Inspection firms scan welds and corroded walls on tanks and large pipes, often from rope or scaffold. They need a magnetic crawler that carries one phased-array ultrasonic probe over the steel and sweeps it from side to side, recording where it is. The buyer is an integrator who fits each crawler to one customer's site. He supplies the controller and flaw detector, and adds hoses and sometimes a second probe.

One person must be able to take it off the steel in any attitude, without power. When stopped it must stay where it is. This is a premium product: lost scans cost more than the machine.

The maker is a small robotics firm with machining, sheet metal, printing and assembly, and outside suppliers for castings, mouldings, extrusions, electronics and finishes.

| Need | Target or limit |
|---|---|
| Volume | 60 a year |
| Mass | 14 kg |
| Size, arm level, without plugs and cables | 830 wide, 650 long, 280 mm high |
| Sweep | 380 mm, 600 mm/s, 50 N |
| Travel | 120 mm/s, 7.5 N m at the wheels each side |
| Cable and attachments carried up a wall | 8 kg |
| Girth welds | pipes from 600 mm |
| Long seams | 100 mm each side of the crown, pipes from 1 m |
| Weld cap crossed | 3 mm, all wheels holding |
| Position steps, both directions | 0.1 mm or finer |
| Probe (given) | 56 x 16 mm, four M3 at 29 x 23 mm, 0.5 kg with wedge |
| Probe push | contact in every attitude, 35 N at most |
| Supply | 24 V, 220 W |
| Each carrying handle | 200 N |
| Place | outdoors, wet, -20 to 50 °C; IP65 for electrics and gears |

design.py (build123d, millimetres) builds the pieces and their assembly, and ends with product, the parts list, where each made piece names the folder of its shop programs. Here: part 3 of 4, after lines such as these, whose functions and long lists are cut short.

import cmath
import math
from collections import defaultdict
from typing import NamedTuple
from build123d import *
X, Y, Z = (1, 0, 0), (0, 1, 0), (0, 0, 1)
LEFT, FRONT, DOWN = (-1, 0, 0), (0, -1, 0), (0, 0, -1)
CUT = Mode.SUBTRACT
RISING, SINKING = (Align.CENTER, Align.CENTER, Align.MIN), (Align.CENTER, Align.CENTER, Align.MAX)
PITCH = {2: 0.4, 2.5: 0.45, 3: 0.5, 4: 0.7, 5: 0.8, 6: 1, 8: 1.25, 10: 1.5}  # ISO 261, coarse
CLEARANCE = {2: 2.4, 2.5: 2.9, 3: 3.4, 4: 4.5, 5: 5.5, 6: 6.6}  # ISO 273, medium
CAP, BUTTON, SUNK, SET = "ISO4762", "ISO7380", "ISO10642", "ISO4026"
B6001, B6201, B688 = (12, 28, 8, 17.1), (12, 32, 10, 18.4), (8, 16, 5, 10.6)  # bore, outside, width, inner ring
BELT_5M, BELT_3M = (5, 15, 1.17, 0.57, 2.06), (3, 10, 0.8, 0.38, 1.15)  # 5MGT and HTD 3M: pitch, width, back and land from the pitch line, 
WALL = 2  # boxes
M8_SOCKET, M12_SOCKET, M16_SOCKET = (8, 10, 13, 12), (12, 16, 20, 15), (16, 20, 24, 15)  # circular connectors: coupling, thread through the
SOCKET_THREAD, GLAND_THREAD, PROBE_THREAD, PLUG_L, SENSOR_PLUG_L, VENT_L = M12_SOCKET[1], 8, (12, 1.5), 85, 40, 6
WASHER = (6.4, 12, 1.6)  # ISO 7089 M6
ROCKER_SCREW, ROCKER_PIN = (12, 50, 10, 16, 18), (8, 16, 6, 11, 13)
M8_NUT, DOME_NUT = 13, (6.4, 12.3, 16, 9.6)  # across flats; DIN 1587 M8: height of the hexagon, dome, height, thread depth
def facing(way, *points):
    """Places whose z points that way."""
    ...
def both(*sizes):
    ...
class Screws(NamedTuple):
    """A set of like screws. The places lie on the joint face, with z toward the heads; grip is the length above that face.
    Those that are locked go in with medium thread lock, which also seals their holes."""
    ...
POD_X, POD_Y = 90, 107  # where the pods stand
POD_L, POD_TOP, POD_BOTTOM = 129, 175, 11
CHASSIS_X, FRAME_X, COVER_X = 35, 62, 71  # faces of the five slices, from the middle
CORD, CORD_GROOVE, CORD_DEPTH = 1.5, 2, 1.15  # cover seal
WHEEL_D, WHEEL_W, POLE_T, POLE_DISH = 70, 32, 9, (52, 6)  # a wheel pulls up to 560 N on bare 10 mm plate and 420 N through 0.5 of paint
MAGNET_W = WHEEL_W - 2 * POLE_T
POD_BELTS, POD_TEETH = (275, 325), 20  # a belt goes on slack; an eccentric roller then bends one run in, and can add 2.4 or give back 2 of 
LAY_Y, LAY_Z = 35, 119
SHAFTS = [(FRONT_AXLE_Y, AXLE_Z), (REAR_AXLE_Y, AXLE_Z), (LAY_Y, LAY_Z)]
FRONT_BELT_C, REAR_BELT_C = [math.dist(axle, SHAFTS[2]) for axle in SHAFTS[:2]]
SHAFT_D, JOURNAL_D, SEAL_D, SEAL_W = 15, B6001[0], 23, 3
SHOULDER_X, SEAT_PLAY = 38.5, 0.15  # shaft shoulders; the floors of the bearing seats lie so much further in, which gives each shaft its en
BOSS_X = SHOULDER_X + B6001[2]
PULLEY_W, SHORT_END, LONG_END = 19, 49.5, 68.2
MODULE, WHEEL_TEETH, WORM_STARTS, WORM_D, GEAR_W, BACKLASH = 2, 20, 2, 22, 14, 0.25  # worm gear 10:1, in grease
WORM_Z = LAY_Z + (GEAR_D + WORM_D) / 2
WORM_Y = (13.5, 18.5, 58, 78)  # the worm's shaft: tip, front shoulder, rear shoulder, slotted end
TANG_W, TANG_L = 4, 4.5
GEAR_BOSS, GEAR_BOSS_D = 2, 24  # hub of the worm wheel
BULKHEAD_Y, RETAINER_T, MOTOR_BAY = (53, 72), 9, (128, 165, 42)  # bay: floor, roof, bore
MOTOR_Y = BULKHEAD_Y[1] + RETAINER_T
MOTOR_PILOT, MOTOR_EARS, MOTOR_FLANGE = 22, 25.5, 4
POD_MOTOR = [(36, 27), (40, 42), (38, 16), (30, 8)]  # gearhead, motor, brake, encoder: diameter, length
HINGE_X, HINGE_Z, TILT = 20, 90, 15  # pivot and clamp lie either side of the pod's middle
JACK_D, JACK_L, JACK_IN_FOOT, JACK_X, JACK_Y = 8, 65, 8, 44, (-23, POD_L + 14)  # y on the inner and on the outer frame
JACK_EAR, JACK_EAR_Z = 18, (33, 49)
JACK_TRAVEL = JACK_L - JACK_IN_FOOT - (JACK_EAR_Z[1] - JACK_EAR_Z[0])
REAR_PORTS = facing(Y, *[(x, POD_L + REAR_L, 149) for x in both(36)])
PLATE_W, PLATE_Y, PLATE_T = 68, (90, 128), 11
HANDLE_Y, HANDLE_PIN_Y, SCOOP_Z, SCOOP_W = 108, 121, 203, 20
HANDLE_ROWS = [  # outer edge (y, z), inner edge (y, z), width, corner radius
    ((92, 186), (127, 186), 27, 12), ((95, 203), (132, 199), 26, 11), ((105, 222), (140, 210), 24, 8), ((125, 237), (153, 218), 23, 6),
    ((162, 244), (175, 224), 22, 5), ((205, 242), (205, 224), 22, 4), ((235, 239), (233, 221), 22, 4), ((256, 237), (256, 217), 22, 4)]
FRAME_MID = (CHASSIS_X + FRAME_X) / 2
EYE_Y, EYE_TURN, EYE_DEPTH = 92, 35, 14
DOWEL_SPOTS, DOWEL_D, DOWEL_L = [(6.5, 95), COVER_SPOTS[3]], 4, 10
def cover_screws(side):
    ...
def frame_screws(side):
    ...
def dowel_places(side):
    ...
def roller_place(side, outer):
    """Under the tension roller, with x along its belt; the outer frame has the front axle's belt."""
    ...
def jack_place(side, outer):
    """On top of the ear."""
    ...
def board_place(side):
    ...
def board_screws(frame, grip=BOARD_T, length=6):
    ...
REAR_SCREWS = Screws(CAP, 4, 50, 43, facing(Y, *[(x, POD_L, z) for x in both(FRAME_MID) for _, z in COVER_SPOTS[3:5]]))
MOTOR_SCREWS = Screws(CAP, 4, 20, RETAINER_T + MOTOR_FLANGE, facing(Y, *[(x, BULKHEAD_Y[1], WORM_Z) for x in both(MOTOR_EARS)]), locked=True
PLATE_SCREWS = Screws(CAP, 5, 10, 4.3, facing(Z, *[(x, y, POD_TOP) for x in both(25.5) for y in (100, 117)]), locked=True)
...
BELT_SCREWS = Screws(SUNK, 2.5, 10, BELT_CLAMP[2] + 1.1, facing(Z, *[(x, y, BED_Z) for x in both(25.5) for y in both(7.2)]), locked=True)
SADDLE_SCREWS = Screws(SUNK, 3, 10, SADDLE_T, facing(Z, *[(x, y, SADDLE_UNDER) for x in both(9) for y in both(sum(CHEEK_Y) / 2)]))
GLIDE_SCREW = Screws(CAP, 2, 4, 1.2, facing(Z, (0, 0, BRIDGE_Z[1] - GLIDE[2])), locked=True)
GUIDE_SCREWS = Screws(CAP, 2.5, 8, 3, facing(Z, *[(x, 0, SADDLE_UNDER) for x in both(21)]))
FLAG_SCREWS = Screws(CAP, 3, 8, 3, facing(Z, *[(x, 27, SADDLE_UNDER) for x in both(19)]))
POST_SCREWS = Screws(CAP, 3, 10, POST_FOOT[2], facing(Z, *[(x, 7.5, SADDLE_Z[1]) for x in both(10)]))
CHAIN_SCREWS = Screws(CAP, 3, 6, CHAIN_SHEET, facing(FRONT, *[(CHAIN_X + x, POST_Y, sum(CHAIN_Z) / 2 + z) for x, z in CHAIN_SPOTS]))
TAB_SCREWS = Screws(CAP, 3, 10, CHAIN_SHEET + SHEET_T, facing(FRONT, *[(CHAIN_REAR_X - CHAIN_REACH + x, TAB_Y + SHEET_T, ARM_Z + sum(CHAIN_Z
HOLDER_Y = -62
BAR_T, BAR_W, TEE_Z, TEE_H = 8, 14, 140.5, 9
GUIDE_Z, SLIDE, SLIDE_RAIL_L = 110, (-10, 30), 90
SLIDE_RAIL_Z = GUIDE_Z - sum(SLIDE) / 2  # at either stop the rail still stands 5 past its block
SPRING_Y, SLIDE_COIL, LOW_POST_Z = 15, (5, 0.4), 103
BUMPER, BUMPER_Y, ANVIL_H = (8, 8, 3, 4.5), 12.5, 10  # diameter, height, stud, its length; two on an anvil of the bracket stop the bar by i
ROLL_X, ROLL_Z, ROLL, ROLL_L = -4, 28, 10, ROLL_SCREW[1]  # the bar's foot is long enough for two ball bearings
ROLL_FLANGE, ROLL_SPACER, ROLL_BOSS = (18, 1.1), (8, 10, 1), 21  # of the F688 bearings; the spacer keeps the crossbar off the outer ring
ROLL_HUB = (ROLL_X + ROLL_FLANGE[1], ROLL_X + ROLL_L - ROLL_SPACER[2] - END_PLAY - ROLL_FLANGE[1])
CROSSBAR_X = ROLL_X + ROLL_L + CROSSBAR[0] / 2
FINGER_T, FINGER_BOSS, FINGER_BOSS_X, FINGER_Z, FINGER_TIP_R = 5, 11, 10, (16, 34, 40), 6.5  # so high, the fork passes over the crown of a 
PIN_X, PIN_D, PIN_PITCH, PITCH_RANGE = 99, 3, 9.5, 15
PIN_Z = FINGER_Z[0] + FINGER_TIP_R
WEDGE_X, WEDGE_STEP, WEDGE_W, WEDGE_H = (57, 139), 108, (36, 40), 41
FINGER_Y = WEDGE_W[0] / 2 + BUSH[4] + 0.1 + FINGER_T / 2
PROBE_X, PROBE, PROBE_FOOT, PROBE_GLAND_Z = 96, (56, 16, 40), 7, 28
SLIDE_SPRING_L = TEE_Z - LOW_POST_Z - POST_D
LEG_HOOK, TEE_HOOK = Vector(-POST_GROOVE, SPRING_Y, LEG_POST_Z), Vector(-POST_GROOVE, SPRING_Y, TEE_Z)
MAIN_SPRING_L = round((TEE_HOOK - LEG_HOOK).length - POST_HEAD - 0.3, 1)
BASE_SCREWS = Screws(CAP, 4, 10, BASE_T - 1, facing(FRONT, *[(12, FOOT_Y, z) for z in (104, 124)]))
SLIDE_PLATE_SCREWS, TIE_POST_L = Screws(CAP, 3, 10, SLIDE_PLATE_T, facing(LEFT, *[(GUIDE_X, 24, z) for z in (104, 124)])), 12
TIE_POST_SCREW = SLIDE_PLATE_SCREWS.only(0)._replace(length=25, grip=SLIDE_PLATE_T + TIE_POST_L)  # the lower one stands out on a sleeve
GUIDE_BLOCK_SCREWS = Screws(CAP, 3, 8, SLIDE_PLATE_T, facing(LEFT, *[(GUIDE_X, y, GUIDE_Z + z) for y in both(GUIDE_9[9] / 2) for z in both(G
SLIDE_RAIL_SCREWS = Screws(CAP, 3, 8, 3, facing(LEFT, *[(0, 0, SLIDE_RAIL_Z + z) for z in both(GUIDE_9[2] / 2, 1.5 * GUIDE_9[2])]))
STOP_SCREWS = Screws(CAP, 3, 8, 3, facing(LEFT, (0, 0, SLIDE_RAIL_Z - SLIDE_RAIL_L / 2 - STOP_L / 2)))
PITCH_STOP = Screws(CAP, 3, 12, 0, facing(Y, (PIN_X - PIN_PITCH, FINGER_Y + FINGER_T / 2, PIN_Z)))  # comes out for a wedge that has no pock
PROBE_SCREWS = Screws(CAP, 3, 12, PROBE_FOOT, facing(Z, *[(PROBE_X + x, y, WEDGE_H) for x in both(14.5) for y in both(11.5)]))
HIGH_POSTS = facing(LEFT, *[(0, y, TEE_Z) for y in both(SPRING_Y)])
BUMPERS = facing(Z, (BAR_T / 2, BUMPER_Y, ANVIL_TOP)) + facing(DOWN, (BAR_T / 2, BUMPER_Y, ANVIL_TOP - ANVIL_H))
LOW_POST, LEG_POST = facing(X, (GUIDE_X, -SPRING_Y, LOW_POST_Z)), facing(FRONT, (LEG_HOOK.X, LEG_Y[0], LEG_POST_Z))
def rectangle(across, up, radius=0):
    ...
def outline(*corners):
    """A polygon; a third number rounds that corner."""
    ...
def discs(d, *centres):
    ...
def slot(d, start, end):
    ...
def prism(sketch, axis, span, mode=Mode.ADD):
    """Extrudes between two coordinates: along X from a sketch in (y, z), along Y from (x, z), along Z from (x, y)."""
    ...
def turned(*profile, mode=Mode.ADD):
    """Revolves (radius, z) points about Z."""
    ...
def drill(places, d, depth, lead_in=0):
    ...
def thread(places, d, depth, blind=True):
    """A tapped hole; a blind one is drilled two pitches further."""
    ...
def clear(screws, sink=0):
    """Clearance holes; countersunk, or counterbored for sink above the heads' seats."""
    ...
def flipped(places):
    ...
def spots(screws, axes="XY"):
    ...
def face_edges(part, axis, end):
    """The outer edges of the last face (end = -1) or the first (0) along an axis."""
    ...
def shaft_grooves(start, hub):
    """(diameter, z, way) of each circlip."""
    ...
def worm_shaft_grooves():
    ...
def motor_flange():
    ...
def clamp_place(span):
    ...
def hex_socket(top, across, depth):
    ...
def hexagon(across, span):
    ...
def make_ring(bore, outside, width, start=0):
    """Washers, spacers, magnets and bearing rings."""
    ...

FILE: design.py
def make_motor_stage(stages, which):
    """Motor, brake or encoder of a servo gearmotor whose flange lies on z = 0 and whose shaft points to -z."""
    start, (d, length) = sum(l for _, l in stages[:which]), stages[which]
    with BuildPart() as stage:
        prism(discs(d, (0, 0)), Z, (start, start + length))
        chamfer(stage.edges().filter_by(GeomType.CIRCLE), 0.6)
    return stage.part


def make_pod_gearhead():
    with BuildPart() as head:
        prism(discs(POD_MOTOR[0][0], (0, 0)), Z, (0, POD_MOTOR[0][1]))
        prism(motor_flange() - discs(CLEARANCE[4], *[(x, 0) for x in both(MOTOR_EARS)]), Z, (0, MOTOR_FLANGE))
        prism(discs(MOTOR_PILOT - 0.03, (0, 0)), Z, (-2, 0))
        prism(discs(8.1, (0, 0)), Z, (-2, 8), CUT)
    return head.part


def make_raster_gearhead():
    with BuildPart() as head:
        prism(discs(ARM_MOTOR[0][0], (0, 0)), Z, (0, ARM_MOTOR[0][1]))
        prism(discs(ARM_PILOT - 0.03, (0, 0)), Z, (-2, 0))
        prism(discs(8.1, (0, 0)), Z, (-2, 8), CUT)
        drill(facing(DOWN, *ARM_MOTOR_HOLES), ARM_MOTOR_SCREWS.d, 6.5)
    return head.part


def make_drive_motor_shaft():  # ends in a tang
    root = 0.3 + WORM_Y[3] - MOTOR_Y
    with BuildPart() as shaft:
        prism(discs(8, (0, 0)), Z, (root, 8))
        prism(discs(8, (0, 0)) & rectangle(both(TANG_W / 2 - 0.06), both(5)), Z, (root - TANG_L, root))
    return shaft.part


def make_raster_motor_shaft():  # with a flat
    tip = COUPLING_Y + COUPLING[1] - COUPLING[2] + 0.5 - GEARHEAD_Y
    with BuildPart() as shaft:
        prism(discs(8, (0, 0)), Z, (tip, 8))
        prism(rectangle(both(4), (4 - SHAFT_FLAT, 4)), Z, (tip, -2.5), CUT)
    return shaft.part


def make_travel_encoder():
    with BuildPart() as case:
        prism(discs(25, (0, 0)), Z, (0, 22))
        chamfer(face_edges(case, Axis.Z, -1), 1)
        drill(facing(DOWN, (0, 0, 0)), ODOMETER_BORE + 0.1, 8)
        drill(facing(DOWN, *[(x, 0, 0) for x in both(8.5)]), 3, 5)
    return case.part


def make_encoder_shaft():
    with BuildPart() as shaft:
        prism(discs(ODOMETER_BORE, (0, 0)), Z, (-26, 8))
        prism(rectangle(both(2), (1.5, 2)), Z, (-26, -12), CUT)
    return shaft.part


def make_encoder_reader():
    with BuildPart() as reader:
        prism(rectangle(both(10.5), both(5.5), 2) - discs(2.2, *[(x, 0) for x in both(8)]), Z, (0, READER_SCREWS.grip))
        prism(rectangle(both(2.5), both(2)), Z, (-1.6, 0))
        prism(rectangle(both(4), both(2)), Z, (0, 4))
    return reader.part


def make_handle():
    with BuildPart() as handle:
        for outer, inner, width, radius in HANDLE_ROWS:
            front, back = Vector(0, *outer), Vector(0, *inner)
            with BuildSketch(Plane((front + back) / 2, x_dir=X, z_dir=Vector(X).cross(back - front))):
                RectangleRounded(width, (back - front).length, radius)
        loft()
        prism(slot(SCOOP_W, (0, HANDLE_Y - 30), (0, HANDLE_Y + 8)), Z, (SCOOP_Z, 260), CUT)
        prism(slot(14, (0, 165), (0, 244)), Z, (SCOOP_Z, 233), CUT)  # cored from below
        clear(HANDLE_SCREWS, 10)
        drill(facing(DOWN, (0, HANDLE_PIN_Y, POD_TOP + PLATE_T)), DOWEL_D + 0.1, DOWEL_L / 2 + 1)
        drill(facing(FRONT, (0, HANDLE_Y + 12, 231)), 4.5, 14)
    return handle.part


def make_eye_bolt():
    with BuildPart() as bolt:
        turned((0, -12), (3, -12), (3, 0), (6, 0), (6, 1.5), (2, 4), (0, 4))
        with Locations(Location((0, 0, 11.5), (90, 0, 0))):
            Torus(8.5, 2.1)
    return bolt.part


def make_lock_screw():
    with BuildPart() as screw:
        turned((0, -20), (3, -20), (3, 0), (5.5, 0), (5.5, 3), (4, 5), (4, 12), (0, 12))
        with Locations((0, 0, 15)):
            Sphere(7)
        hex_socket(22, 5, 4.5)
    return screw.part


def make_thumb_screw():  # DIN 464
    with BuildPart() as screw:
        turned((0, -20), (2, -20), (2, 0), (4, 0), (4, 6), (7.6, 6), (8, 6.4), (8, 9.1), (7.6, 9.5), (0, 9.5))
        with PolarLocations(8.2, 24):
            Cylinder(0.5, 20, mode=CUT)
        hex_socket(9.5, 3, 2.5)
    return screw.part


def make_spring_post():
    low, high = POST_GROOVE - 0.7, POST_GROOVE + 0.7
    with BuildPart() as post:
        turned((0, -4.5), (1.5, -4.5), (1.5, 0), (POST_D / 2, 0), (POST_D / 2, low), (POST_NECK / 2, low), (POST_NECK / 2, high), (POST_D / 2, high), (POST_D / 2, POST_L - 0.9), (POST_HEAD / 2, POST_L - 0.9), (POST_HEAD / 2, POST_L), (0, POST_L))
        hex_socket(POST_L, 2, 2)
    return post.part


def make_lock_nut():  # ISO 10511 M3
    with BuildPart() as nut:
        hexagon(5.5, (0, 2.4))
        turned((0, 2.4), (2.6, 2.4), (2.6, 3.6), (2.2, 4), (0, 4))
        drill([Pos(0, 0, 4)], 3, 4)
    return nut.part


def make_nut(d, across, height):
    with BuildPart() as nut:
        hexagon(across, (0, height))
        drill([Pos(0, 0, height)], d, height)
    return nut.part


def make_jack_screw():  # ISO 4017, greased
    with BuildPart() as screw:
        turned((0, -JACK_L), (JACK_D / 2 - 0.6, -JACK_L), (JACK_D / 2, 0.6 - JACK_L), (JACK_D / 2, 0), (0, 0))
        hexagon(M8_NUT, (0, 5.3))
    return screw.part


def make_dome_nut():
    flats, dome, height, depth = DOME_NUT
    with BuildPart() as nut:
        hexagon(M8_NUT, (0, flats))
        Cylinder(dome / 2, height - dome / 2, align=RISING)
        with Locations((0, 0, height - dome / 2)):
            Sphere(dome / 2)
        drill(facing(DOWN, (0, 0, 0)), JACK_D, depth)
    return nut.part


def make_bumper():
    d, height, stud, length = BUMPER
    with BuildPart() as bumper:
        turned((0, -length), (stud / 2, -length), (stud / 2, 0), (d / 2, 0), (d / 2, height - 0.5), (d / 2 - 0.5, height), (0, height))
    return bumper.part


def make_slot_nut():
    with BuildPart() as nut:
        prism(rectangle(both(5), both(3.5)) - discs(4, (0, 0)), Z, (-SLOT_LIP - 2.9, -SLOT_LIP))
    return nut.part


def make_bush(bore, outside, length, flange, thick):
    with BuildPart() as bush:
        turned((bore / 2 + 0.02, thick), (flange / 2, thick), (flange / 2, 0), (outside / 2, 0), (outside / 2, thick - length), (bore / 2 + 0.02, thick - length))
    return bush.part


def make_push_plug(head, stem):
    """Rubber buffers and hole plugs."""
    r = (stem[0] + RUBBER_TIGHT) / 2
    with BuildPart() as plug:
        turned((0, -stem[1]), (r - 0.4, -stem[1]), (r, 0.6 - stem[1]), (r, 0), (head[0] / 2, 0), (head[0] / 2 - 0.6, head[1]), (0, head[1]))
    return plug.part


def make_socket(coupling, mount, flange, tail):
    bore, body, rim = coupling / 2, mount / 2, flange / 2
    with BuildPart() as socket:
        turned((0, -tail), (bore, -tail), (bore, 2 - tail), (body, 2 - tail), (body, 0), (rim, 0), (rim, 3), (rim - 1, 4), (bore, 4), (bore, -4), (0, -4))
    return socket.part


def make_sensor_plug():  # stands on the socket's flange
    with BuildPart() as plug:
        turned((0, -2.5), (4, -2.5), (4, 4), (5, 4), (5, 9), (6.2, 9), (6.2, SENSOR_PLUG_L - 10), (5.4, SENSOR_PLUG_L - 10), (5.4, SENSOR_PLUG_L), (0, SENSOR_PLUG_L))
    return plug.part


def make_plug():  # stands on the socket's flange
    with BuildPart() as plug:
        turned((0, -3.5), (6, -3.5), (6, 4), (8, 4), (8, 10), (7.4, 10.5), (8, 11), (8, 16), (7.4, 16.5), (8, 17), (8, 23), (7, 24), (7, 42), (7.6, 42), (7.6, PLUG_L - 6), (6, PLUG_L), (0, PLUG_L))
    return plug.part


def make_vent():
    with BuildPart() as vent:
        turned((3, -VENT_L), (8, -VENT_L), (8, 0), (10, 0), (10, 3), (8, 5), (0, 5), (0, 2), (3, 2))
    return vent.part


def make_gland():
    with BuildPart() as gland:
        turned((0, -ENCODER_WALL), (4, -ENCODER_WALL), (4, 0), (5, 0), (5, 10), (3.5, 13), (0, 13))
        hexagon(11, (0, 2.5))
        hexagon(11, (4, 9))
        prism(discs(3.6, (0, 0)), Z, (-ENCODER_WALL, 13), CUT)
    return gland.part


def make_home_switch():
    d, _, length, proud = HOME_SWITCH
    return make_ring(0, d, length, proud - length)


def make_probe():
    length, width, height = PROBE
    lugs = [(x - PROBE_X, y) for x, y in spots(PROBE_SCREWS)]
    with BuildPart() as probe:
        prism(rectangle(both(length / 2), both(width / 2), 1), Z, (0, height))
        chamfer(face_edges(probe, Axis.Z, -1), 0.5)
        prism(rectangle(both(length / 2), both(width / 2 + 1.2), 1), Z, (0, PROBE_FOOT))
        for x, y in lugs:
            prism(slot(7.5, (x, 0), (x, y)) - discs(CLEARANCE[3], (x, y)), Z, (0, PROBE_FOOT))
        drill(facing(Z, (length / 2 - 5, 0, height)), 2.5, 2)
        thread(facing(LEFT, (-length / 2, 0, PROBE_GLAND_Z)), PROBE_THREAD[0], 7, False)
    return probe.part


def make_probe_gland():
    with BuildPart() as gland:
        turned((0, -6), (6, -6), (6, 0), (7.5, 0), (7.5, 6), (9, 6), (9, 16), (7, 20), (0, 20))
        hexagon(18, (0.5, 4))
        hexagon(18.5, (6, 15))
        prism(discs(7, (0, 0)), Z, (-6, 20), CUT)
    return gland.part


def chain_link():
    """From its pivot at the origin to the next along +x; z from the chain's middle."""
    half, ahead = (CHAIN_Z[1] - CHAIN_Z[0]) / 2, (CHAIN_PITCH, 0)
    plate = slot(CHAIN_T, (0, 0), ahead)
    with BuildPart() as link:
        for s in (-1, 1):
            prism(plate - discs(CHAIN_T + 0.8, ahead) - discs(5.6, (0, 0)), Z, (s * (half - 1.6), s * half))
            prism(plate - discs(CHAIN_T + 0.8, (0, 0)), Z, (s * (half - 3.2), s * (half - 1.6)))
            prism(discs(4.6, ahead), Z, (s * (half - 1.6), s * half))
            prism(rectangle((6, 14), (s * (CHAIN_T / 2 - 1.5), s * CHAIN_T / 2)), Z, both(half - 3.2))
    return link.part


def chain_end(side, reach):
    """An end bracket that runs to -x from its pivot; its screwed back lies at +y."""
    half, back, tail = (CHAIN_Z[1] - CHAIN_Z[0]) / 2, CHAIN_T / 2, -28 - reach
    with BuildPart() as end:
        for s in (-1, 1):
            prism(outline((tail, back - 2.3), (tail, back - 4), (-6, -back), (0, -back), (0, back - 2.3)) - discs(CHAIN_T + 0.8 if side > 0 else 1, (0, 0)), Z, (s * (half - 1.6), s * half))
            prism(outline((tail, back - 2.3), (tail, back - 4), (-6, -back), (0, -back), (0, back - 2.3)) + discs(CHAIN_T - 4.6, (0, 0)), Z, (s * (half - 3.2), s * (half - 1.6)))
        prism(rectangle((tail, -6), (back - CHAIN_SHEET, back)), Z, both(half - 2.3))
        drill(facing(Y, *[(x - reach, back, z) for x, z in CHAIN_SPOTS]), CLEARANCE[3], CHAIN_SHEET)
    return end.part


def make_drag_chain():
    front, bend, rear = CHAIN_LINKS
    link, place = chain_link(), Pos(CARRIAGE_X + CHAIN_X, CHAIN_Y, 0)
    with BuildPart() as chain:
        parts = [place * chain_end(1, 0), Pos(CHAIN_REAR_X, CHAIN_REAR_Y, 0) * chain_end(-1, CHAIN_REACH)]
        for k in range(front + bend + rear):
            place = place * Rot(0, 0, CHAIN_TURN if front <= k <= front + bend else 0)
            parts.append(place * link)
            place = place * Pos(CHAIN_PITCH, 0, 0)
        add(parts)
    return chain.part


# ================================================================ where each copy stands, what it moves with, and the order in which it goes in
placed, bodies = defaultdict(list), defaultdict(list, frame=[])
screw_sizes, joins, joints, stops, couples, wheels, drives, springs, bends = {}, [], [], [], [], [], [], [], []
HOME = Location()


def copy(name, place, body="frame"):
    placed[name].append(place)
    bodies[body].append(f"{name}-{len(placed[name])}")
    return bodies[body][-1]


def point(place, *local):
    return [round(v, 3) for v in (place * Pos(*(local or (0, 0, 0)))).position]


def axis(place, local=Z):
    return [round(v, 5) + 0.0 for v in (place * Pos(*local)).position - place.position]


def hinge(name, on, place, **more):
    joints.append({"name": name, "type": "hinge", "on": on, "moves": name, "at": point(place), "axis": axis(place), **more})


class Order(list):
    """The steps of one sub-assembly."""

    def __init__(self, name, body="frame"):
        self.name, self.body = name, body

    def put(self, copies, way=None, travel=60, **how):
        self.append({"put": copies, **({"from": list(way), "travel": travel} if way else {}), **how})

    def fit(self, name, place, way=None, travel=60, body=None, **how):
        label = copy(name, place, body or self.body)
        self.put([label], way, travel, **how)
        return label

    def plug(self, name, places, travel=25, body=None, **how):
        """Pieces that go in along their own z."""
        return [self.fit(name, p, None if "path" in how else axis(p), travel, body, **how) for p in places]

    def press(self, name, places, into, travel=25, body=None):
        labels = self.plug(name, places, travel, body)
        joins.extend([label, into, "press"] for label in labels)
        return labels

    def screw(self, screws, *frames, body=None, **how):
        name = {CAP: "Cap", BUTTON: "Button", SUNK: "Sunk", SET: "Set"}[screws.standard] + f" screw M{screws.d}x{screws.length}" + ", thread lock" * screws.locked
        screw_sizes[name] = screws[:3]
        return self.plug(name, screws.at(*frames or [HOME]).heads(), screws.length + 25, body, **how)

    def panel(self, name, places, mount=SOCKET_THREAD):
        """Sockets or vents, each with its nut from inside."""
        self.plug(name, places)
        self.plug(f"Panel nut M{mount}", flipped([p * Pos(0, 0, -WALL) for p in places]), 14)

    def jack(self, name, pod, ear, place):
        screw = self.fit("Jack screw", place * Pos(0, 0, JACK_TRAVEL), Z, 70, name)
        foot = self.fit("Dome nut, thread lock", place * facing(DOWN, (0, 0, JACK_EAR_Z[0] - JACK_EAR_Z[1]))[0], DOWN, 15, name)
        turn = 360 * JACK_TRAVEL / PITCH[JACK_D]
        joints.append({"name": name, "type": "screw", "on": pod, "moves": name, "at": point(place), "axis": list(DOWN), "pitch": PITCH[JACK_D], "range": [0, turn], "lifted": True})
        stops.extend({"joint": name, "at": at, "between": [end, ear]} for at, end in ((0, foot), (turn, screw)))

    def bearing(self, size, place, shaft, seat, turning, still, way=None, travel=40):
        inner, outer = copy(f"Bearing {size} inner ring", place, turning), copy(f"Bearing {size} outer ring", place, still)
        joins.extend([[inner, shaft, "press"]] * bool(shaft) + [[outer, seat, "press"]] * bool(seat))
        self.put([inner, outer], way or axis(place), travel)

    def circlip(self, d, shaft_place, z, way, shaft, body):
        place = shaft_place * Pos(0, 0, z) * Rot(0, 90 - 90 * way, 0)
        joins.append([self.fit(f"Circlip {d}", place, axis(place), 70, body), shaft, "snap"])

    def spring(self, name, frame, first, last, length, way, first_body, last_body, body=None):
        """A tension spring, midway between the grooves of two posts."""
        pull = (last - first).normalized()
        place = frame * Location(Plane((first + last - pull * length) / 2, z_dir=pull))
        coil = self.fit(name, place, way, 25, body or first_body)
        springs.append({"copy": coil, "from": [first_body, point(place)], "to": [last_body, point(place, 0, 0, length)]})

    def take(self, group, way=None, travel=60, **how):
        self.append({"group": group.name, "steps": list(group)})
        self.put(["@" + group.name], way, travel, **how)


def gearmotor(kind, place, shaft_place, still, turning):
    """The parts of one bought servo gearmotor; its motor and its output shaft come first."""
    return [copy(f"{kind} motor", place, still), copy(f"{kind} motor shaft", shaft_place, turning)] + [copy(f"{kind} {part}", place, still) for part in ("gearhead", "brake", "motor encoder")]


def wheel_set(name, place):
    wheel, axle_set = Order(name + " wheel", name), Order(name + " axle set", name)
    wheel.fit("Wheel hub", place)
    wheel.plug("Magnet ring", [place], 40)
    wheel.plug("Guard sleeve", [place], 40)
    poles = []
    for face in (place * Rot(0, 0, 30), place * Rot(180, 0, 0) * Rot(0, 0, -30)):
        poles += wheel.plug("Pole disc", [face * Pos(0, 0, MAGNET_W / 2)])
        wheel.screw(POLE_SCREWS, face * Pos(0, 0, MAGNET_W / 2))
    wheels.append([name, *poles])
    axle = axle_set.fit("Axle", place)
    axle_set.fit("Key 5x5", place, axis(place, Y), 15)
    axle_set.take(wheel, axis(place, DOWN), 80)
    for _, z, way in shaft_grooves(-SHORT_END, WHEEL_W)[:2]:
        axle_set.circlip(SHAFT_D, place, z, way, axle, name)
    return axle_set, axle

def drive_pod(hand, side):
    body, frame = f"{hand} pod", Pos(side * POD_X, POD_Y, 0)
    front, rear, lay, worm = (f"{hand} {part}" for part in ("drive", "rear axle", "lay shaft", "worm"))
    turns = [-centres / BELT_5M[0] % 1 * 360 / POD_TEETH for centres in (FRONT_BELT_C, REAR_BELT_C, 0)]  # so that each pulley's grooves take its belt's teeth
    shafts = {name: frame * Location((0, *p), (turn, 0, 0)) * Location(Plane((0, 0, 0), x_dir=Z, z_dir=way))
              for name, p, turn, way in zip((front, rear, lay), SHAFTS, turns, ((side, 0, 0), (-side, 0, 0), X))}
    worm_place = frame * Location(Plane((0, LAY_Y, WORM_Z), x_dir=DOWN, z_dir=Y))
    motor_place = frame * facing(Y, (0, MOTOR_Y, WORM_Z))[0]
    pod, worm_set, lay_set = Order(body, body), Order(worm + " set", worm), Order(lay + " set", lay)
    chassis = pod.fit("Chassis", frame)

    worm_shaft = worm_set.fit("Worm shaft", worm_place)
    worm_set.fit("Key 3x3", worm_place, axis(worm_place, Y), 15)
    thread_copy = worm_set.fit("Worm", worm_place, FRONT, 45)
    worm_set.bearing(6201, worm_place * Pos(0, 0, WORM_Y[2] - LAY_Y), worm_shaft, None, worm, body)
    for d, z, way in worm_shaft_grooves():
        worm_set.circlip(d, worm_place, z, way, worm_shaft, worm)
    worm_set.bearing(688, worm_place * Pos(0, 0, WORM_Y[1] - LAY_Y - B688[2]), worm_shaft, None, worm, body, FRONT)
    pod.take(worm_set, Y, 120)
    pod.plug("Bearing retainer", [motor_place * Pos(0, 0, -RETAINER_T)], 70)
    motor = gearmotor("Drive", motor_place, worm_place * Pos(0, 0, MOTOR_Y - LAY_Y), body, worm)
    pod.put(motor, Y, 70)
    pod.screw(MOTOR_SCREWS, frame)

    shaft_copies = {lay: lay_set.fit("Lay shaft", shafts[lay])}
    lay_set.fit("Key 5x5", shafts[lay], axis(shafts[lay], Y), 15)
    gear = lay_set.fit("Worm wheel", shafts[lay], X, 90)
    for _, z, way in shaft_grooves(-LONG_END, GEAR_W + 2 * GEAR_BOSS)[:2]:
        lay_set.circlip(SHAFT_D, shafts[lay], z, way, shaft_copies[lay], lay)
    pod.take(lay_set, path=[[0, 0, -6], [-120, 0, 0]])

    def bearing(name, s):
        pod.bearing(6001, Pos(s * SHOULDER_X, 0, 0) * facing((s, 0, 0), shafts[name].position)[0], shaft_copies[name], None, name, body)

    plates = {}
    for s, word in ((-side, "inner"), (side, "outer")):
        if s == side:  # the axles go in before the second frame closes the pod, and each shaft gets its first bearing at once
            bearing(lay, -side)
            for name in (front, rear):
                axle_set, shaft_copies[name] = wheel_set(name, shafts[name])
                pod.take(axle_set, (side, 0, 0), 130)
                bearing(name, -side)
        pod.press("Dowel 4x10", [frame * p * Pos(0, 0, -DOWEL_L / 2) for p in dowel_places(s)], chassis)
        plate_set = Order(f"{body} {word} frame", body)
        plate = plates[word] = plate_set.fit(f"{hand.title()} {word} frame", frame)
        plate_set.press("Lip seal", [frame * p for p in facing((-s, 0, 0), *[(s * (CHASSIS_X + SEAL_W), *p) for p in SHAFTS])], plate)
        pod.take(plate_set, (s, 0, 0), 60)
        pod.screw(frame_screws(s), frame)
    for name in shafts:
        bearing(name, side)

    for s, driven, length in zip((side, -side), (front, rear), POD_BELTS):
        way = (s, 0, 0)
        seats = {name: Pos(s * (BOSS_X + PULLEY_W / 2), 0, 0) * shafts[name] for name in (lay, driven)}
        for name, seat in seats.items():
            pod.fit("Key 4x4", seat, body=name, path=[[3 * v for v in axis(seat, Y)], [s * 30, 0, 0]])
        belt_set = Order(f"{driven} belt set", body)
        pulleys = [copy("Pod pulley", seat, name) for name, seat in seats.items()]
        belt_set.put(pulleys)
        run = seats[driven].position - seats[lay].position
        belt = belt_set.fit(f"Belt {length}", Location(Plane(seats[lay].position, x_dir=run, z_dir=X)), in_place="wound")
        pod.take(belt_set, way, 40)
        for name, place in shafts.items():
            pod.circlip(JOURNAL_D, place, s * axis(place)[0] * (BOSS_X + PULLEY_W * (name in seats)), s * axis(place)[0], shaft_copies[name], name)
        follower, driver = (lay, front) if s == side else (rear, lay)
        couples.append({"follows": follower, "drive": driver, "between": pulleys[::s * side], "belt": belt})
        idler, foot = f"{driven} roller", frame * roller_place(s, s == side)
        roller = copy("Tension roller", foot, idler)
        pod.put([roller, copy("Roller hub", foot, body)], way, 30)
        pod.screw(ROLLER_SCREW, foot)
        hinge(idler, body, facing(LEFT, foot.position)[0])
        couples.append({"follows": idler, "drive": lay, "between": [roller, pulleys[0]], "belt": belt, "crossed": True})
    couples.append({"follows": worm, "drive": lay, "ratio": -WHEEL_TEETH / WORM_STARTS, "between": [thread_copy, gear]})

    pod.jack(f"{hand} rear jack", body, plates["outer"], frame * jack_place(side, True))
    box_set, (inner, outer) = Order(f"{body} rear box", body), [frame * p for p in REAR_PORTS][::side]
    box_set.fit("Rear box", frame)
    box_set.panel("Socket", [outer])
    box_set.panel("Vent", [inner])
    pod.take(box_set, Y)
    pod.screw(REAR_SCREWS, frame)
    pod.plug("Drive board", [frame * board_place(side)], 30)  # its leads are plugged in before the covers close
    pod.screw(board_screws(board_place(side)), frame)
    for s, word in ((-1, "Left"), (1, "Right")):
        cover_set = Order(f"{body} {word.lower()} cover", body)
        cover_set.fit(f"{word} cover", frame)
        cover_set.fit("Cover seal", frame * Pos(s * (FRAME_X + CORD_DEPTH / 2), 0, 0), (-s, 0, 0), 15)
        pod.take(cover_set, (s, 0, 0), 30)
        pod.screw(cover_screws(s), frame)
    plate = pod.fit("Handle plate", frame, Z, 20)
    pod.screw(PLATE_SCREWS, frame)
    pod.press("Dowel 4x10", [frame * Pos(0, HANDLE_PIN_Y, POD_TOP + PLATE_T - DOWEL_L / 2)], plate)
    pod.fit("Handle", frame, Z, 30)
    pod.screw(HANDLE_SCREWS, frame)
    pod.plug("Eye bolt", [frame * Location((side * FRAME_MID, EYE_Y, POD_TOP), (0, 0, -side * EYE_TURN))])

    for name, place in (*shafts.items(), (worm, worm_place)):
        hinge(name, body, Location(Plane(place.position, z_dir=Y if name == worm else LEFT)))
    drives.append({"joint": front, "by": motor[:2], "rated": 7.5, "peak": 12, "speed": 240, "brake": True})
    return pod, plates["inner"], outer


def bridge(order):
    yoke = order.fit("Front yoke", HOME)
    order.fit("Spine", HOME, Y, 30)
    order.screw(SPINE_SCREWS[0])
    lugs = [order.fit("Swivel lug", place, FRONT, 30) for place in SWIVELS]
    order.screw(SWIVEL_SCREWS, *SWIVELS)
    sockets = []
    for hand, side in (("left", -1), ("right", 1)):
        pod, inner_frame, socket = drive_pod(hand, side)
        order.take(pod, Y, 200)
        order.jack(f"{hand} front jack", pod.body, inner_frame, Pos(side * POD_X, POD_Y, 0) * jack_place(-side, False))
        sockets.append(socket)

    def hang(hand, side, way, face, thick, length):
        """A pod's pivot and its clamp, through a yoke or the rocker."""
        order.plug("Pivot screw", facing(way, (side * PIVOT_X, face + way[1] * PIVOT_L, HINGE_Z)), 40, f"{hand} pod")
        seat = facing(way, (side * CLAMP_X, face + way[1] * thick, HINGE_Z))
        order.plug("Washer M6", seat, 20, f"{hand} pod")
        return order.screw(Screws(CAP, 6, length, WASHER[2], seat), body=f"{hand} pod")[0]

    left_clamp = hang("left", -1, FRONT, POD_Y, YOKE_T, 25)
    roller = order.plug("Rocker roller", facing(FRONT, (PIVOT_X, POD_Y - (ROCKER_PIN[1] - ROCKER_ROLLER[2]) / 2, HINGE_Z)), 25, "right pod")[0]
    order.plug("Rocker pin", facing(FRONT, (PIVOT_X, POD_Y - ROCKER_PIN[1], HINGE_Z)), 40, "right pod")

    tail, rocker_set, lever_set = Order("rear yoke set"), Order("rocker set", "rocker"), Order("encoder lever set", "encoder lever")
    tail.fit("Rear yoke", HOME)
    rocker = rocker_set.fit("Rocker", HOME)
    rocker_set.press("Rocker bush", [facing(way, (x, *ROCKER_AT))[0] for way, x in zip((LEFT, X), ROCKER_X)], rocker)
    tail.take(rocker_set, X, 40)
    tail.plug("Rocker screw", facing(X, (ROCKER_HEAD_X, *ROCKER_AT)), 100)
    stays = [tail.fit("Box stay", Pos(x, 0, 0), Y, 30) for x in both(STAY_X)]
    tail.screw(STAY_SCREWS)
    order.take(tail, Y, 80)
    order.screw(SPINE_SCREWS[1])
    hang("left", -1, Y, POD_Y + POD_L, STAY_Y - POD_Y - POD_L, 25)
    right_clamp = hang("right", 1, Y, POD_Y + POD_L, ROCKER_T, 20)
    for hand, side, on, pair in (("left", -1, "frame", [left_clamp, yoke]), ("right", 1, "rocker", [right_clamp, rocker])):
        joints.insert(0, {"name": f"{hand} tilt", "type": "hinge", "on": on, "moves": f"{hand} pod", "at": [side * PIVOT_X, POD_Y, HINGE_Z], "axis": [0, side, 0],
                          "range": both(TILT), "holds_by": pair, "lifted": True})
        stops.extend({"joint": f"{hand} tilt", "at": at, "between": pair} for at in both(TILT))
    joints.insert(0, {"name": "rocker", "type": "hinge", "on": "frame", "moves": "rocker", "at": [sum(ROCKER_X) / 2, *ROCKER_AT], "axis": list(X), "range": both(ROCK), "holds_by": "load", "lifted": True})
    stops.extend({"joint": "rocker", "at": at, "between": [roller, yoke]} for at in both(ROCK))

    face = -STAY_X - STAY_T / 2
    pin = order.press("Dowel 6x20", facing(LEFT, (face + STAY_T, *LEVER_PIN)), stays[0])[0]
    order.plug("Spring post", facing(LEFT, (face, *STAY_POST)))
    lever = lever_set.fit("Encoder lever", HOME)
    case = facing(X, (LEVER_X, ODOMETER_Y, ODOMETER_D / 2))[0]
    lever_set.put([copy("Travel encoder", case, "encoder lever"), copy("Travel encoder shaft", case, "encoder wheel")], X, 40)
    lever_set.screw(ODOMETER_SCREWS)
    hub = case * Pos(0, 0, -LEVER_T - 0.5 - ODOMETER_HUB[1] - ODOMETER_W / 2)
    lever_set.fit("Encoder wheel", hub, LEFT, 30, "encoder wheel")
    lever_set.screw(Screws(SET, 3, 5, 5, facing(Y, (0, ODOMETER_BORE / 2 - SHAFT_FLAT, (ODOMETER_W + ODOMETER_HUB[1]) / 2)), locked=True), hub, body="encoder wheel")
    wheels.append(["encoder wheel", lever_set.fit("Tyre", hub, LEFT, 20, "encoder wheel")])
    lever_set.plug("Spring post", facing(Z, (LEVER_HOOK.X, *LEVER_HORN)))
    order.take(lever_set, path=[[-12, 0, 0], [0, 0, -110]])
    order.plug("Pivot screw", facing(LEFT, (face - PIVOT_L, *LEVER_PIVOT)), 30)
    order.spring("Lever spring", HOME, LEVER_HOOK, STAY_HOOK, LEVER_SPRING_L, LEFT, "encoder lever", "frame", "frame")
    hinge("encoder lever", "frame", facing(X, (LEVER_X, *LEVER_PIVOT))[0], range=list(LEVER_SWING), lifted=True)
    hinge("encoder wheel", "encoder lever", facing(LEFT, hub.position)[0])
    stops.extend({"joint": "encoder lever", "at": at, "between": [lever, pin]} for at in LEVER_SWING)

    box = Order("junction box set")
    box.fit("Junction box", HOME)
    box.panel("Socket", BOX_SOCKETS)
    box.panel("Umbilical socket", [UMBILICAL_PORT], M16_SOCKET[1])
    box.panel("Output socket", [OUTPUT_PORT])
    box.panel("Sensor socket", SENSOR_PORTS, M8_SOCKET[1])
    box.panel("Vent", BOX_VENT)
    box.plug("Junction board", [JUNCTION_PLACE], 50)
    box.screw(JUNCTION_SCREWS)
    box.fit("Junction lid", HOME, DOWN, 20)
    box.screw(LID_SCREWS)
    order.take(box, Y, 80)
    order.plug("Lock screw", facing(Z, *[(x, LOCK_Y, BOX_Z[1]) for x in both(STAY_X)]), 30)
    return sockets, lugs


DRIVE_END, IDLER_END = Pos(DRIVE_X, 0, ARM_Z), Location((IDLER_X, 0, ARM_Z), (0, 0, 180))
BEAM_PLACE, CARRIAGE, HOLDER = Pos(BEAM_MID, 0, ARM_Z), Pos(CARRIAGE_X, 0, ARM_Z), Pos(CARRIAGE_X, HOLDER_Y, 0)
ARM_BELT_PHASE = (CARRIAGE_X - DRIVE_X) / BELT_3M[0] % 1


def pulley_place(x, phase=0):
    """Turned so that its grooves take the belt's teeth."""
    return Location((x, 0, ARM_Z), (0, 360 * phase / ARM_TEETH, 0)) * facing(Y, (0, 0, 0))[0]


def drive_end_set():
    body, steps, place = "drive pulley", Order("drive end", "arm"), pulley_place(DRIVE_X)
    block = steps.fit("Drive block", DRIVE_END)
    pulley = steps.fit("Arm pulley", place, X, 50, body)
    shaft = steps.fit("Pulley shaft", place, FRONT, 60, body)
    for s in (-1, 1):
        steps.plug("Pulley spacer", [DRIVE_END * facing((0, s, 0), (0, s * ARM_PULLEY_W / 2, 0))[0]], 30, body)
        steps.bearing(688, DRIVE_END * facing((0, s, 0), (0, s * ARM_SEAT_Y, 0))[0], shaft, block, body, "arm")
        steps.circlip(B688[0], place, s * (ARM_SEAT_Y + B688[2]), s, shaft, body)
    steps.screw(Screws(SET, 3, 8, 8, facing(X, (B688[0] / 2 - SHAFT_FLAT, 0, 0)), locked=True), place, body=body)
    joins.append([steps.fit("Encoder magnet", place * Pos(0, 0, -ARM_SHAFT_L / 2), FRONT, 20, body), shaft, "glue"])
    steps.press("Dowel 4x10", [DRIVE_END * p * Pos(0, 0, -DOWEL_L / 2) for p in HOUSING_DOWELS], block)
    hinge(body, "arm", facing(Y, place.position)[0])
    return steps, pulley, place


def idler_end_set():
    body, steps, place = "idler pulley", Order("idler end", "arm"), pulley_place(DRIVE_X + ARM_BELT_C, ARM_BELT_PHASE - ARM_BELT_C / BELT_3M[0] % 1)
    block = steps.fit("Idler block", IDLER_END)
    pulley, still = copy("Idler pulley", place, body), IDLER_END * facing(Y, (IDLER_SHIFT, 0, 0))[0]
    steps.put([pulley, copy("Idler sleeve", still, "arm")], LEFT, 50)
    steps.fit("Idler axle", still, FRONT, 60)
    steps.screw(TENSION_SCREWS, IDLER_END)
    buffer = steps.press("Buffer", [IDLER_END * p for p in RIGHT_BUFFERS], block)[0]
    for cap in CAP_PLACES:
        steps.plug("Idler cap", [IDLER_END * cap])
        steps.screw(CAP_SCREWS, IDLER_END * cap)
    hinge(body, "arm", facing(Y, place.position)[0])
    return steps, pulley, buffer


def raster_arm():
    arm = Order("raster arm", "arm")
    beam = arm.fit("Beam", BEAM_PLACE)
    joins.extend([arm.fit("Strip magnet", BEAM_PLACE * Pos(0, y, STRIP_Z), Z, 15), beam, "glue"] for y in both((WAY_W - STRIP_MAGNET[0]) / 2))
    arm.fit("Raster rail", BEAM_PLACE * Pos(0, 0, SEAT_Z), Z, 40)
    arm.screw(RAIL_SCREWS, BEAM_PLACE)
    slider_set = Order("slider set", "carriage")  # built on the blocks' keeper rail, and pushed from it onto the rail
    slider = slider_set.fit("Slider", CARRIAGE)
    for x in both(BLOCK_PITCH / 2):
        slider_set.fit("Raster guide block", CARRIAGE * Pos(x, 0, SEAT_Z), DOWN, 20)
    slider_set.screw(SLIDER_SCREWS, CARRIAGE)
    glide = slider_set.fit("Strip glide", CARRIAGE, Z, 15)
    glide_screw = slider_set.screw(GLIDE_SCREW, CARRIAGE)
    arm.take(slider_set, LEFT, 140)
    feet = [Pos(x, 0, 0) for x in both(BRACKET_X)]
    for place in FOOT_SCREWS.at(*feet).places[::-1]:
        arm.fit("Slot nut", place, LEFT, place.position.X - BEAM_X[0] + 20)

    drive_end, drive_pulley, shaft_place = drive_end_set()
    idler_end, idler_pulley, right_buffer = idler_end_set()
    for steps, frame, screws in zip((drive_end, idler_end), (DRIVE_END, IDLER_END), BLOCK_SCREWS):
        arm.take(steps, axis(frame, LEFT), 30)
        arm.screw(screws, frame)
    belt = arm.fit("Raster belt", DRIVE_END * Rot(90, 0, 0), in_place="threaded")
    for turn in (0, 180):
        arm.plug("Belt clamp", [CARRIAGE * Rot(0, 0, turn)], 30, "carriage")
    arm.screw(BELT_SCREWS, CARRIAGE, body="carriage")
    strip = arm.fit("Cover strip", CARRIAGE, Z, 20)
    for frame, span in ((DRIVE_END, DRIVE_BLOCK_X), (IDLER_END, IDLER_BLOCK_X)):
        arm.plug("Strip clamp", [frame * clamp_place(span)])
        arm.screw(STRIP_SCREWS, frame * clamp_place(span))
        arm.screw(STRIP_SET_SCREWS, frame * clamp_place(span))

    saddle_set = Order("saddle set", "carriage")
    saddle_set.fit("Saddle", CARRIAGE)
    guides = [saddle_set.fit("Strip guide", CARRIAGE * Rot(0, 0, turn), DOWN) for turn in (0, 180)]
    guide_screws = saddle_set.screw(GUIDE_SCREWS, CARRIAGE)
    bends.extend([strip, presser] for presser in (slider, glide, *glide_screw, *guides, *guide_screws))
    flag = saddle_set.fit("Home flag", CARRIAGE, DOWN)
    saddle_set.screw(FLAG_SCREWS, CARRIAGE)
    arm.take(saddle_set, Z, 70)
    arm.screw(SADDLE_SCREWS, CARRIAGE, body="carriage")
    arm.fit("Chain post", CARRIAGE, Z, 20, "carriage")
    arm.screw(POST_SCREWS, CARRIAGE, body="carriage")

    motor_set = Order("raster motor set", "arm")
    housing = motor_set.fit("Motor housing", DRIVE_END)
    flange = shaft_place * Pos(0, 0, GEARHEAD_Y)
    motor = gearmotor("Raster", flange, flange, "arm", "drive pulley")
    motor_set.put(motor, path=[[0, 8.8, 0], [0, 0, -50]])
    motor_set.screw(ARM_MOTOR_SCREWS, DRIVE_END)
    motor_set.fit("Coupling", shaft_place * Pos(0, 0, COUPLING_Y), FRONT, 30, "drive pulley")
    motor_set.screw(COUPLING_SCREWS.only(1), DRIVE_END, body="drive pulley")
    for name, lift in (("Home switch", 0), ("Bonded seal", 0), ("Thin nut", HOME_SEAL[2])):
        motor_set.plug(name, [DRIVE_END * p * Pos(0, 0, lift) for p in HOME_PLACE], 30)
    left_buffer = motor_set.press("Buffer", [DRIVE_END * p for p in LEFT_BUFFERS], housing)[0]
    motor_set.panel("Socket", [DRIVE_END * p for p in HOUSING_SOCKET])
    motor_set.plug("Spacer", ARM_BOARD_SCREWS.at(DRIVE_END).places)
    motor_set.plug("Drive board", [DRIVE_END * ARM_BOARD_PLACE * Pos(0, 0, SPACER_H)])
    motor_set.screw(ARM_BOARD_SCREWS, DRIVE_END)
    hood_set = Order("driver hood set", "arm")
    hood_set.fit("Driver hood", DRIVE_END)
    hood_set.panel("Vent", [DRIVE_END * p for p in HOOD_VENT])
    motor_set.take(hood_set, Z, 40)
    motor_set.screw(HOOD_SCREWS, DRIVE_END)
    motor_set.screw(HOOD_REAR_SCREWS, DRIVE_END)
    arm.take(motor_set, Y, 40)
    arm.screw(HOUSING_SCREWS.only(1, 3, 0, 2), DRIVE_END, path=[[0, 14, 0], [0, 0, -45]])
    arm.screw(COUPLING_SCREWS.only(0), DRIVE_END, body="drive pulley")
    arm.press("Hole plug", [DRIVE_END * p for p in ACCESS_HOLES], housing)
    arm.fit("Housing floor", DRIVE_END, DOWN, 20)
    arm.screw(FLOOR_SCREWS, DRIVE_END)

    reader_set = Order("encoder box set", "arm")
    reader_set.fit("Encoder box", DRIVE_END)
    reader_set.plug("Gland", [DRIVE_END * p for p in ENCODER_GLAND])
    reader_set.plug("Encoder reader", [DRIVE_END * facing(FRONT, (0, -BLOCK_W / 2 - ENCODER_WALL, 0))[0]])
    reader_set.screw(READER_SCREWS, DRIVE_END)
    reader_set.fit("Encoder lid", DRIVE_END, FRONT, 20)
    reader_set.screw(ENCODER_LID_SCREWS, DRIVE_END)
    arm.take(reader_set, FRONT, 40)
    arm.screw(ENCODER_SCREWS, DRIVE_END)

    for place in feet:
        arm.fit("Arm bracket", place, Y, 30)
        arm.screw(FOOT_SCREWS, place)
    arm.fit("Chain support", HOME, Y, 60)
    arm.screw(SUPPORT_SCREWS)
    arm.fit("Drag chain", Pos(0, 0, ARM_Z + sum(CHAIN_Z) / 2), Z, 50)
    arm.screw(CHAIN_SCREWS, CARRIAGE, body="carriage")
    arm.screw(TAB_SCREWS)
    arm.plug("Lock nut", flipped(TAB_SCREWS.places), 15)

    joints.append({"name": "raster", "type": "slide", "on": "arm", "moves": "carriage", "at": point(CARRIAGE), "axis": list(X), "range": list(RASTER)})
    stops.extend({"joint": "raster", "at": at, "between": pair} for at, pair in zip(RASTER, ([flag, left_buffer], [slider, right_buffer])))
    couples.append({"follows": "drive pulley", "drive": "raster", "ratio": 360 / (ARM_TEETH * BELT_3M[0]), "between": [drive_pulley, slider], "belt": belt})
    couples.append({"follows": "idler pulley", "drive": "drive pulley", "between": [idler_pulley, drive_pulley], "belt": belt})
    drives.append({"joint": "raster", "by": motor[:2], "rated": 50, "peak": 96, "speed": 640, "brake": True})
    return arm

def probe_holder(bumpers):
    holder, wedge_set = Order("probe holder", "slide"), Order("wedge set", "wedge")
    bar = holder.fit("Slide bar", HOLDER)
    guide = lambda z: HOLDER * Location(Plane((0, 0, z), x_dir=Z, z_dir=LEFT))
    holder.plug("Slide rail", [guide(SLIDE_RAIL_Z)])
    holder.screw(SLIDE_RAIL_SCREWS, HOLDER)
    holder.fit("Slide guide block", guide(GUIDE_Z), Z, 70, "carriage")
    holder.fit("Slide stop", HOLDER, LEFT, 20)
    holder.screw(STOP_SCREWS, HOLDER)
    holder.plug("Spring post", [HOLDER * p for p in HIGH_POSTS])
    plate_set = Order("slide plate set", "carriage")
    plate_set.fit("Slide plate", HOLDER)
    plate_set.plug("Spring post", [HOLDER * p for p in LOW_POST])
    holder.take(plate_set, LEFT, 30)
    holder.screw(GUIDE_BLOCK_SCREWS, HOLDER, body="carriage")
    holder.spring("Slide spring", HOLDER, Vector(-POST_GROOVE, -SPRING_Y, LOW_POST_Z), Vector(-POST_GROOVE, -SPRING_Y, TEE_Z), SLIDE_SPRING_L, FRONT, "carriage", "slide")
    holder.spring("Main spring", HOLDER, LEG_HOOK, TEE_HOOK, MAIN_SPRING_L, Y, "carriage", "slide")
    for way, x in zip((LEFT, X), ROLL_HUB):
        holder.bearing("F688", HOLDER * facing(way, (x, 0, ROLL_Z))[0] * Pos(0, 0, ROLL_FLANGE[1] - B688[2]), None, bar, "fork", "slide")
        if way == LEFT:
            holder.plug("Roll sleeve", [HOLDER * p for p in facing(X, (ROLL_X + B688[2], 0, ROLL_Z))], body="fork")
    holder.plug("Roll spacer", [HOLDER * p for p in facing(X, (ROLL_X + ROLL_L - ROLL_SPACER[2], 0, ROLL_Z))], body="fork")
    crossbar = holder.fit("Crossbar", HOLDER * Pos(CROSSBAR_X, 0, ROLL_Z), X, 30, "fork")
    holder.plug("Roll screw", [HOLDER * p for p in facing(LEFT, (ROLL_X, 0, ROLL_Z))], 40, "fork")

    wedge = wedge_set.fit("Wedge", HOLDER)
    wedge_set.press("Bush", [HOLDER * facing((0, s, 0), (PIN_X, s * WEDGE_W[0] / 2, PIN_Z))[0] for s in (-1, 1)], wedge)
    wedge_set.press("Insert", PROBE_SCREWS.at(HOLDER).places, wedge)
    probe = wedge_set.fit("Probe", HOLDER * Pos(PROBE_X, 0, WEDGE_H), Z, 20)
    wedge_set.screw(PROBE_SCREWS, HOLDER)
    wedge_set.plug("Probe gland", [HOLDER * p for p in facing(LEFT, (PROBE_X - PROBE[0] / 2, 0, WEDGE_H + PROBE_GLAND_Z))])
    for s in (-1, 1):
        finger_set = Order(f"finger set {s + 2}", "fork")
        finger = finger_set.fit("Fork finger", HOLDER * Pos(0, s * FINGER_Y, 0))
        finger_set.press("Dowel 3x12", [HOLDER * p for p in facing((0, -s, 0), (PIN_X, s * (FINGER_Y + FINGER_T / 2), PIN_Z))], finger)
        finger_set.plug("Thumb screw", [HOLDER * Pos(FINGER_BOSS_X, s * FINGER_Y, FINGER_Z[2])], 30)
        if s > 0:
            pitch_stop = finger_set.screw(PITCH_STOP, HOLDER)[0]
            holder.take(wedge_set, Y, 50)
        holder.take(finger_set, (0, s, 0), 40)
        joins.append([finger, crossbar, "clamp"])

    joints.append({"name": "slide", "type": "slide", "on": "carriage", "moves": "slide", "at": point(guide(GUIDE_Z)), "axis": list(Z), "range": list(SLIDE), "lifted": True})
    hinge("fork", "slide", HOLDER * facing(X, (CROSSBAR_X, 0, ROLL_Z))[0], range=both(ROLL), after={"slide": 20}, holds_by="load")
    hinge("wedge", "fork", HOLDER * facing(Y, (PIN_X, 0, PIN_Z))[0], range=both(PITCH_RANGE), after={"slide": 20}, holds_by="load")
    stops.extend({"joint": "slide", "at": at, "between": [bar, bumper]} for at, bumper in zip(SLIDE, bumpers))
    stops.extend({"joint": "fork", "at": at, "between": [crossbar, bar]} for at in both(ROLL))
    stops.extend({"joint": "wedge", "at": at, "between": [wedge, pitch_stop]} for at in both(PITCH_RANGE))
    return holder, probe


def arm_swivel(order, lugs):
    """The arm is pitched by hand until the slide stands mid-stroke on the steel, and is then clamped to both lugs."""
    for side in (-1, 1):
        way, bracket_face = (side, 0, 0), side * (POD_X - SWIVEL_T / 2)
        order.plug("Pivot screw", facing(way, (bracket_face + side * PIVOT_L, *SWIVEL_AT)), 30, "arm")
        seat = facing(way, (bracket_face + side * SWIVEL_T, *SWIVEL_CLAMP))
        order.plug("Washer M6", seat, 20, "arm")
        clamp = order.screw(Screws(CAP, 6, 25, WASHER[2], seat), body="arm")[0]
    joints.insert(0, {"name": "arm pitch", "type": "hinge", "on": "frame", "moves": "arm", "at": [POD_X, *SWIVEL_AT], "axis": list(X), "range": list(SWIVEL),
                      "holds_by": [clamp, lugs[1]], "lifted": True})
    stops.extend({"joint": "arm pitch", "at": at, "between": [clamp, lugs[1]]} for at in SWIVEL)


def scanner():
    order = Order("scanner")
    sockets, lugs = bridge(order)
    order.take(raster_arm(), FRONT, 80)
    arm_swivel(order, lugs)
    order.fit("Holder bracket", HOLDER, FRONT, 30, "carriage")
    order.screw(BASE_SCREWS, HOLDER, body="carriage")
    order.plug("Spring post", [HOLDER * p for p in LEG_POST], body="carriage")
    holder, probe = probe_holder(order.plug("Bumper", [HOLDER * p for p in BUMPERS], 15, "carriage"))
    order.take(holder, path=[[-1, 0, 0], [0, -90, 0]])
    order.screw(SLIDE_PLATE_SCREWS.only(1), HOLDER, body="carriage")
    order.plug("Tie post", SLIDE_PLATE_SCREWS.only(0).at(HOLDER).heads(), 15, "carriage")
    order.screw(TIE_POST_SCREW, HOLDER, body="carriage")
    for socket, hand in zip(sockets, ("left", "right")):
        order.plug("Plug", [socket], body=f"{hand} pod")
    order.plug("Plug", BOX_SOCKETS, 15)
    order.plug("Plug", [DRIVE_END * p for p in HOUSING_SOCKET], 15, "arm")
    order.plug("Sensor plug", SENSOR_PORTS, 15)
    order.plug("Cable marker", [Location(Plane(first, z_dir=Vector(last) - Vector(first))) for first, last in MARKER_ENDS.values()], 15)
    return list(order), probe


# ================================================================ parts list
ALUMINIUM, STAINLESS, CHAMPAGNE = "aluminium 6061-T6", "stainless steel 303", "#cbc7b8 anodised aluminium"


def made(name, material=ALUMINIUM, finish=CHAMPAGNE, **more):
    return {name: {"folder": name.lower().replace(" ", "_"), "material": material, "finish": finish, **more}}


def bought(name, sold_as, material=None, finish=None, grams=None, **more):
    return {name: {key: value for key, value in {"bought": sold_as, "material": material, "finish": finish, "grams": grams, **more}.items() if value}}


def male(d, start, end, pitch=None):
    return [{"male": True, "d": d, "pitch": pitch or PITCH[d], "from": [0, 0, start], "to": [0, 0, end]}]


def female(d, depth, *mouths, way=DOWN, pitch=None):
    return [{"male": False, "d": d, "pitch": pitch or PITCH[d], "from": list(p), "to": list(Vector(p) + Vector(way) * depth)} for p in mouths]
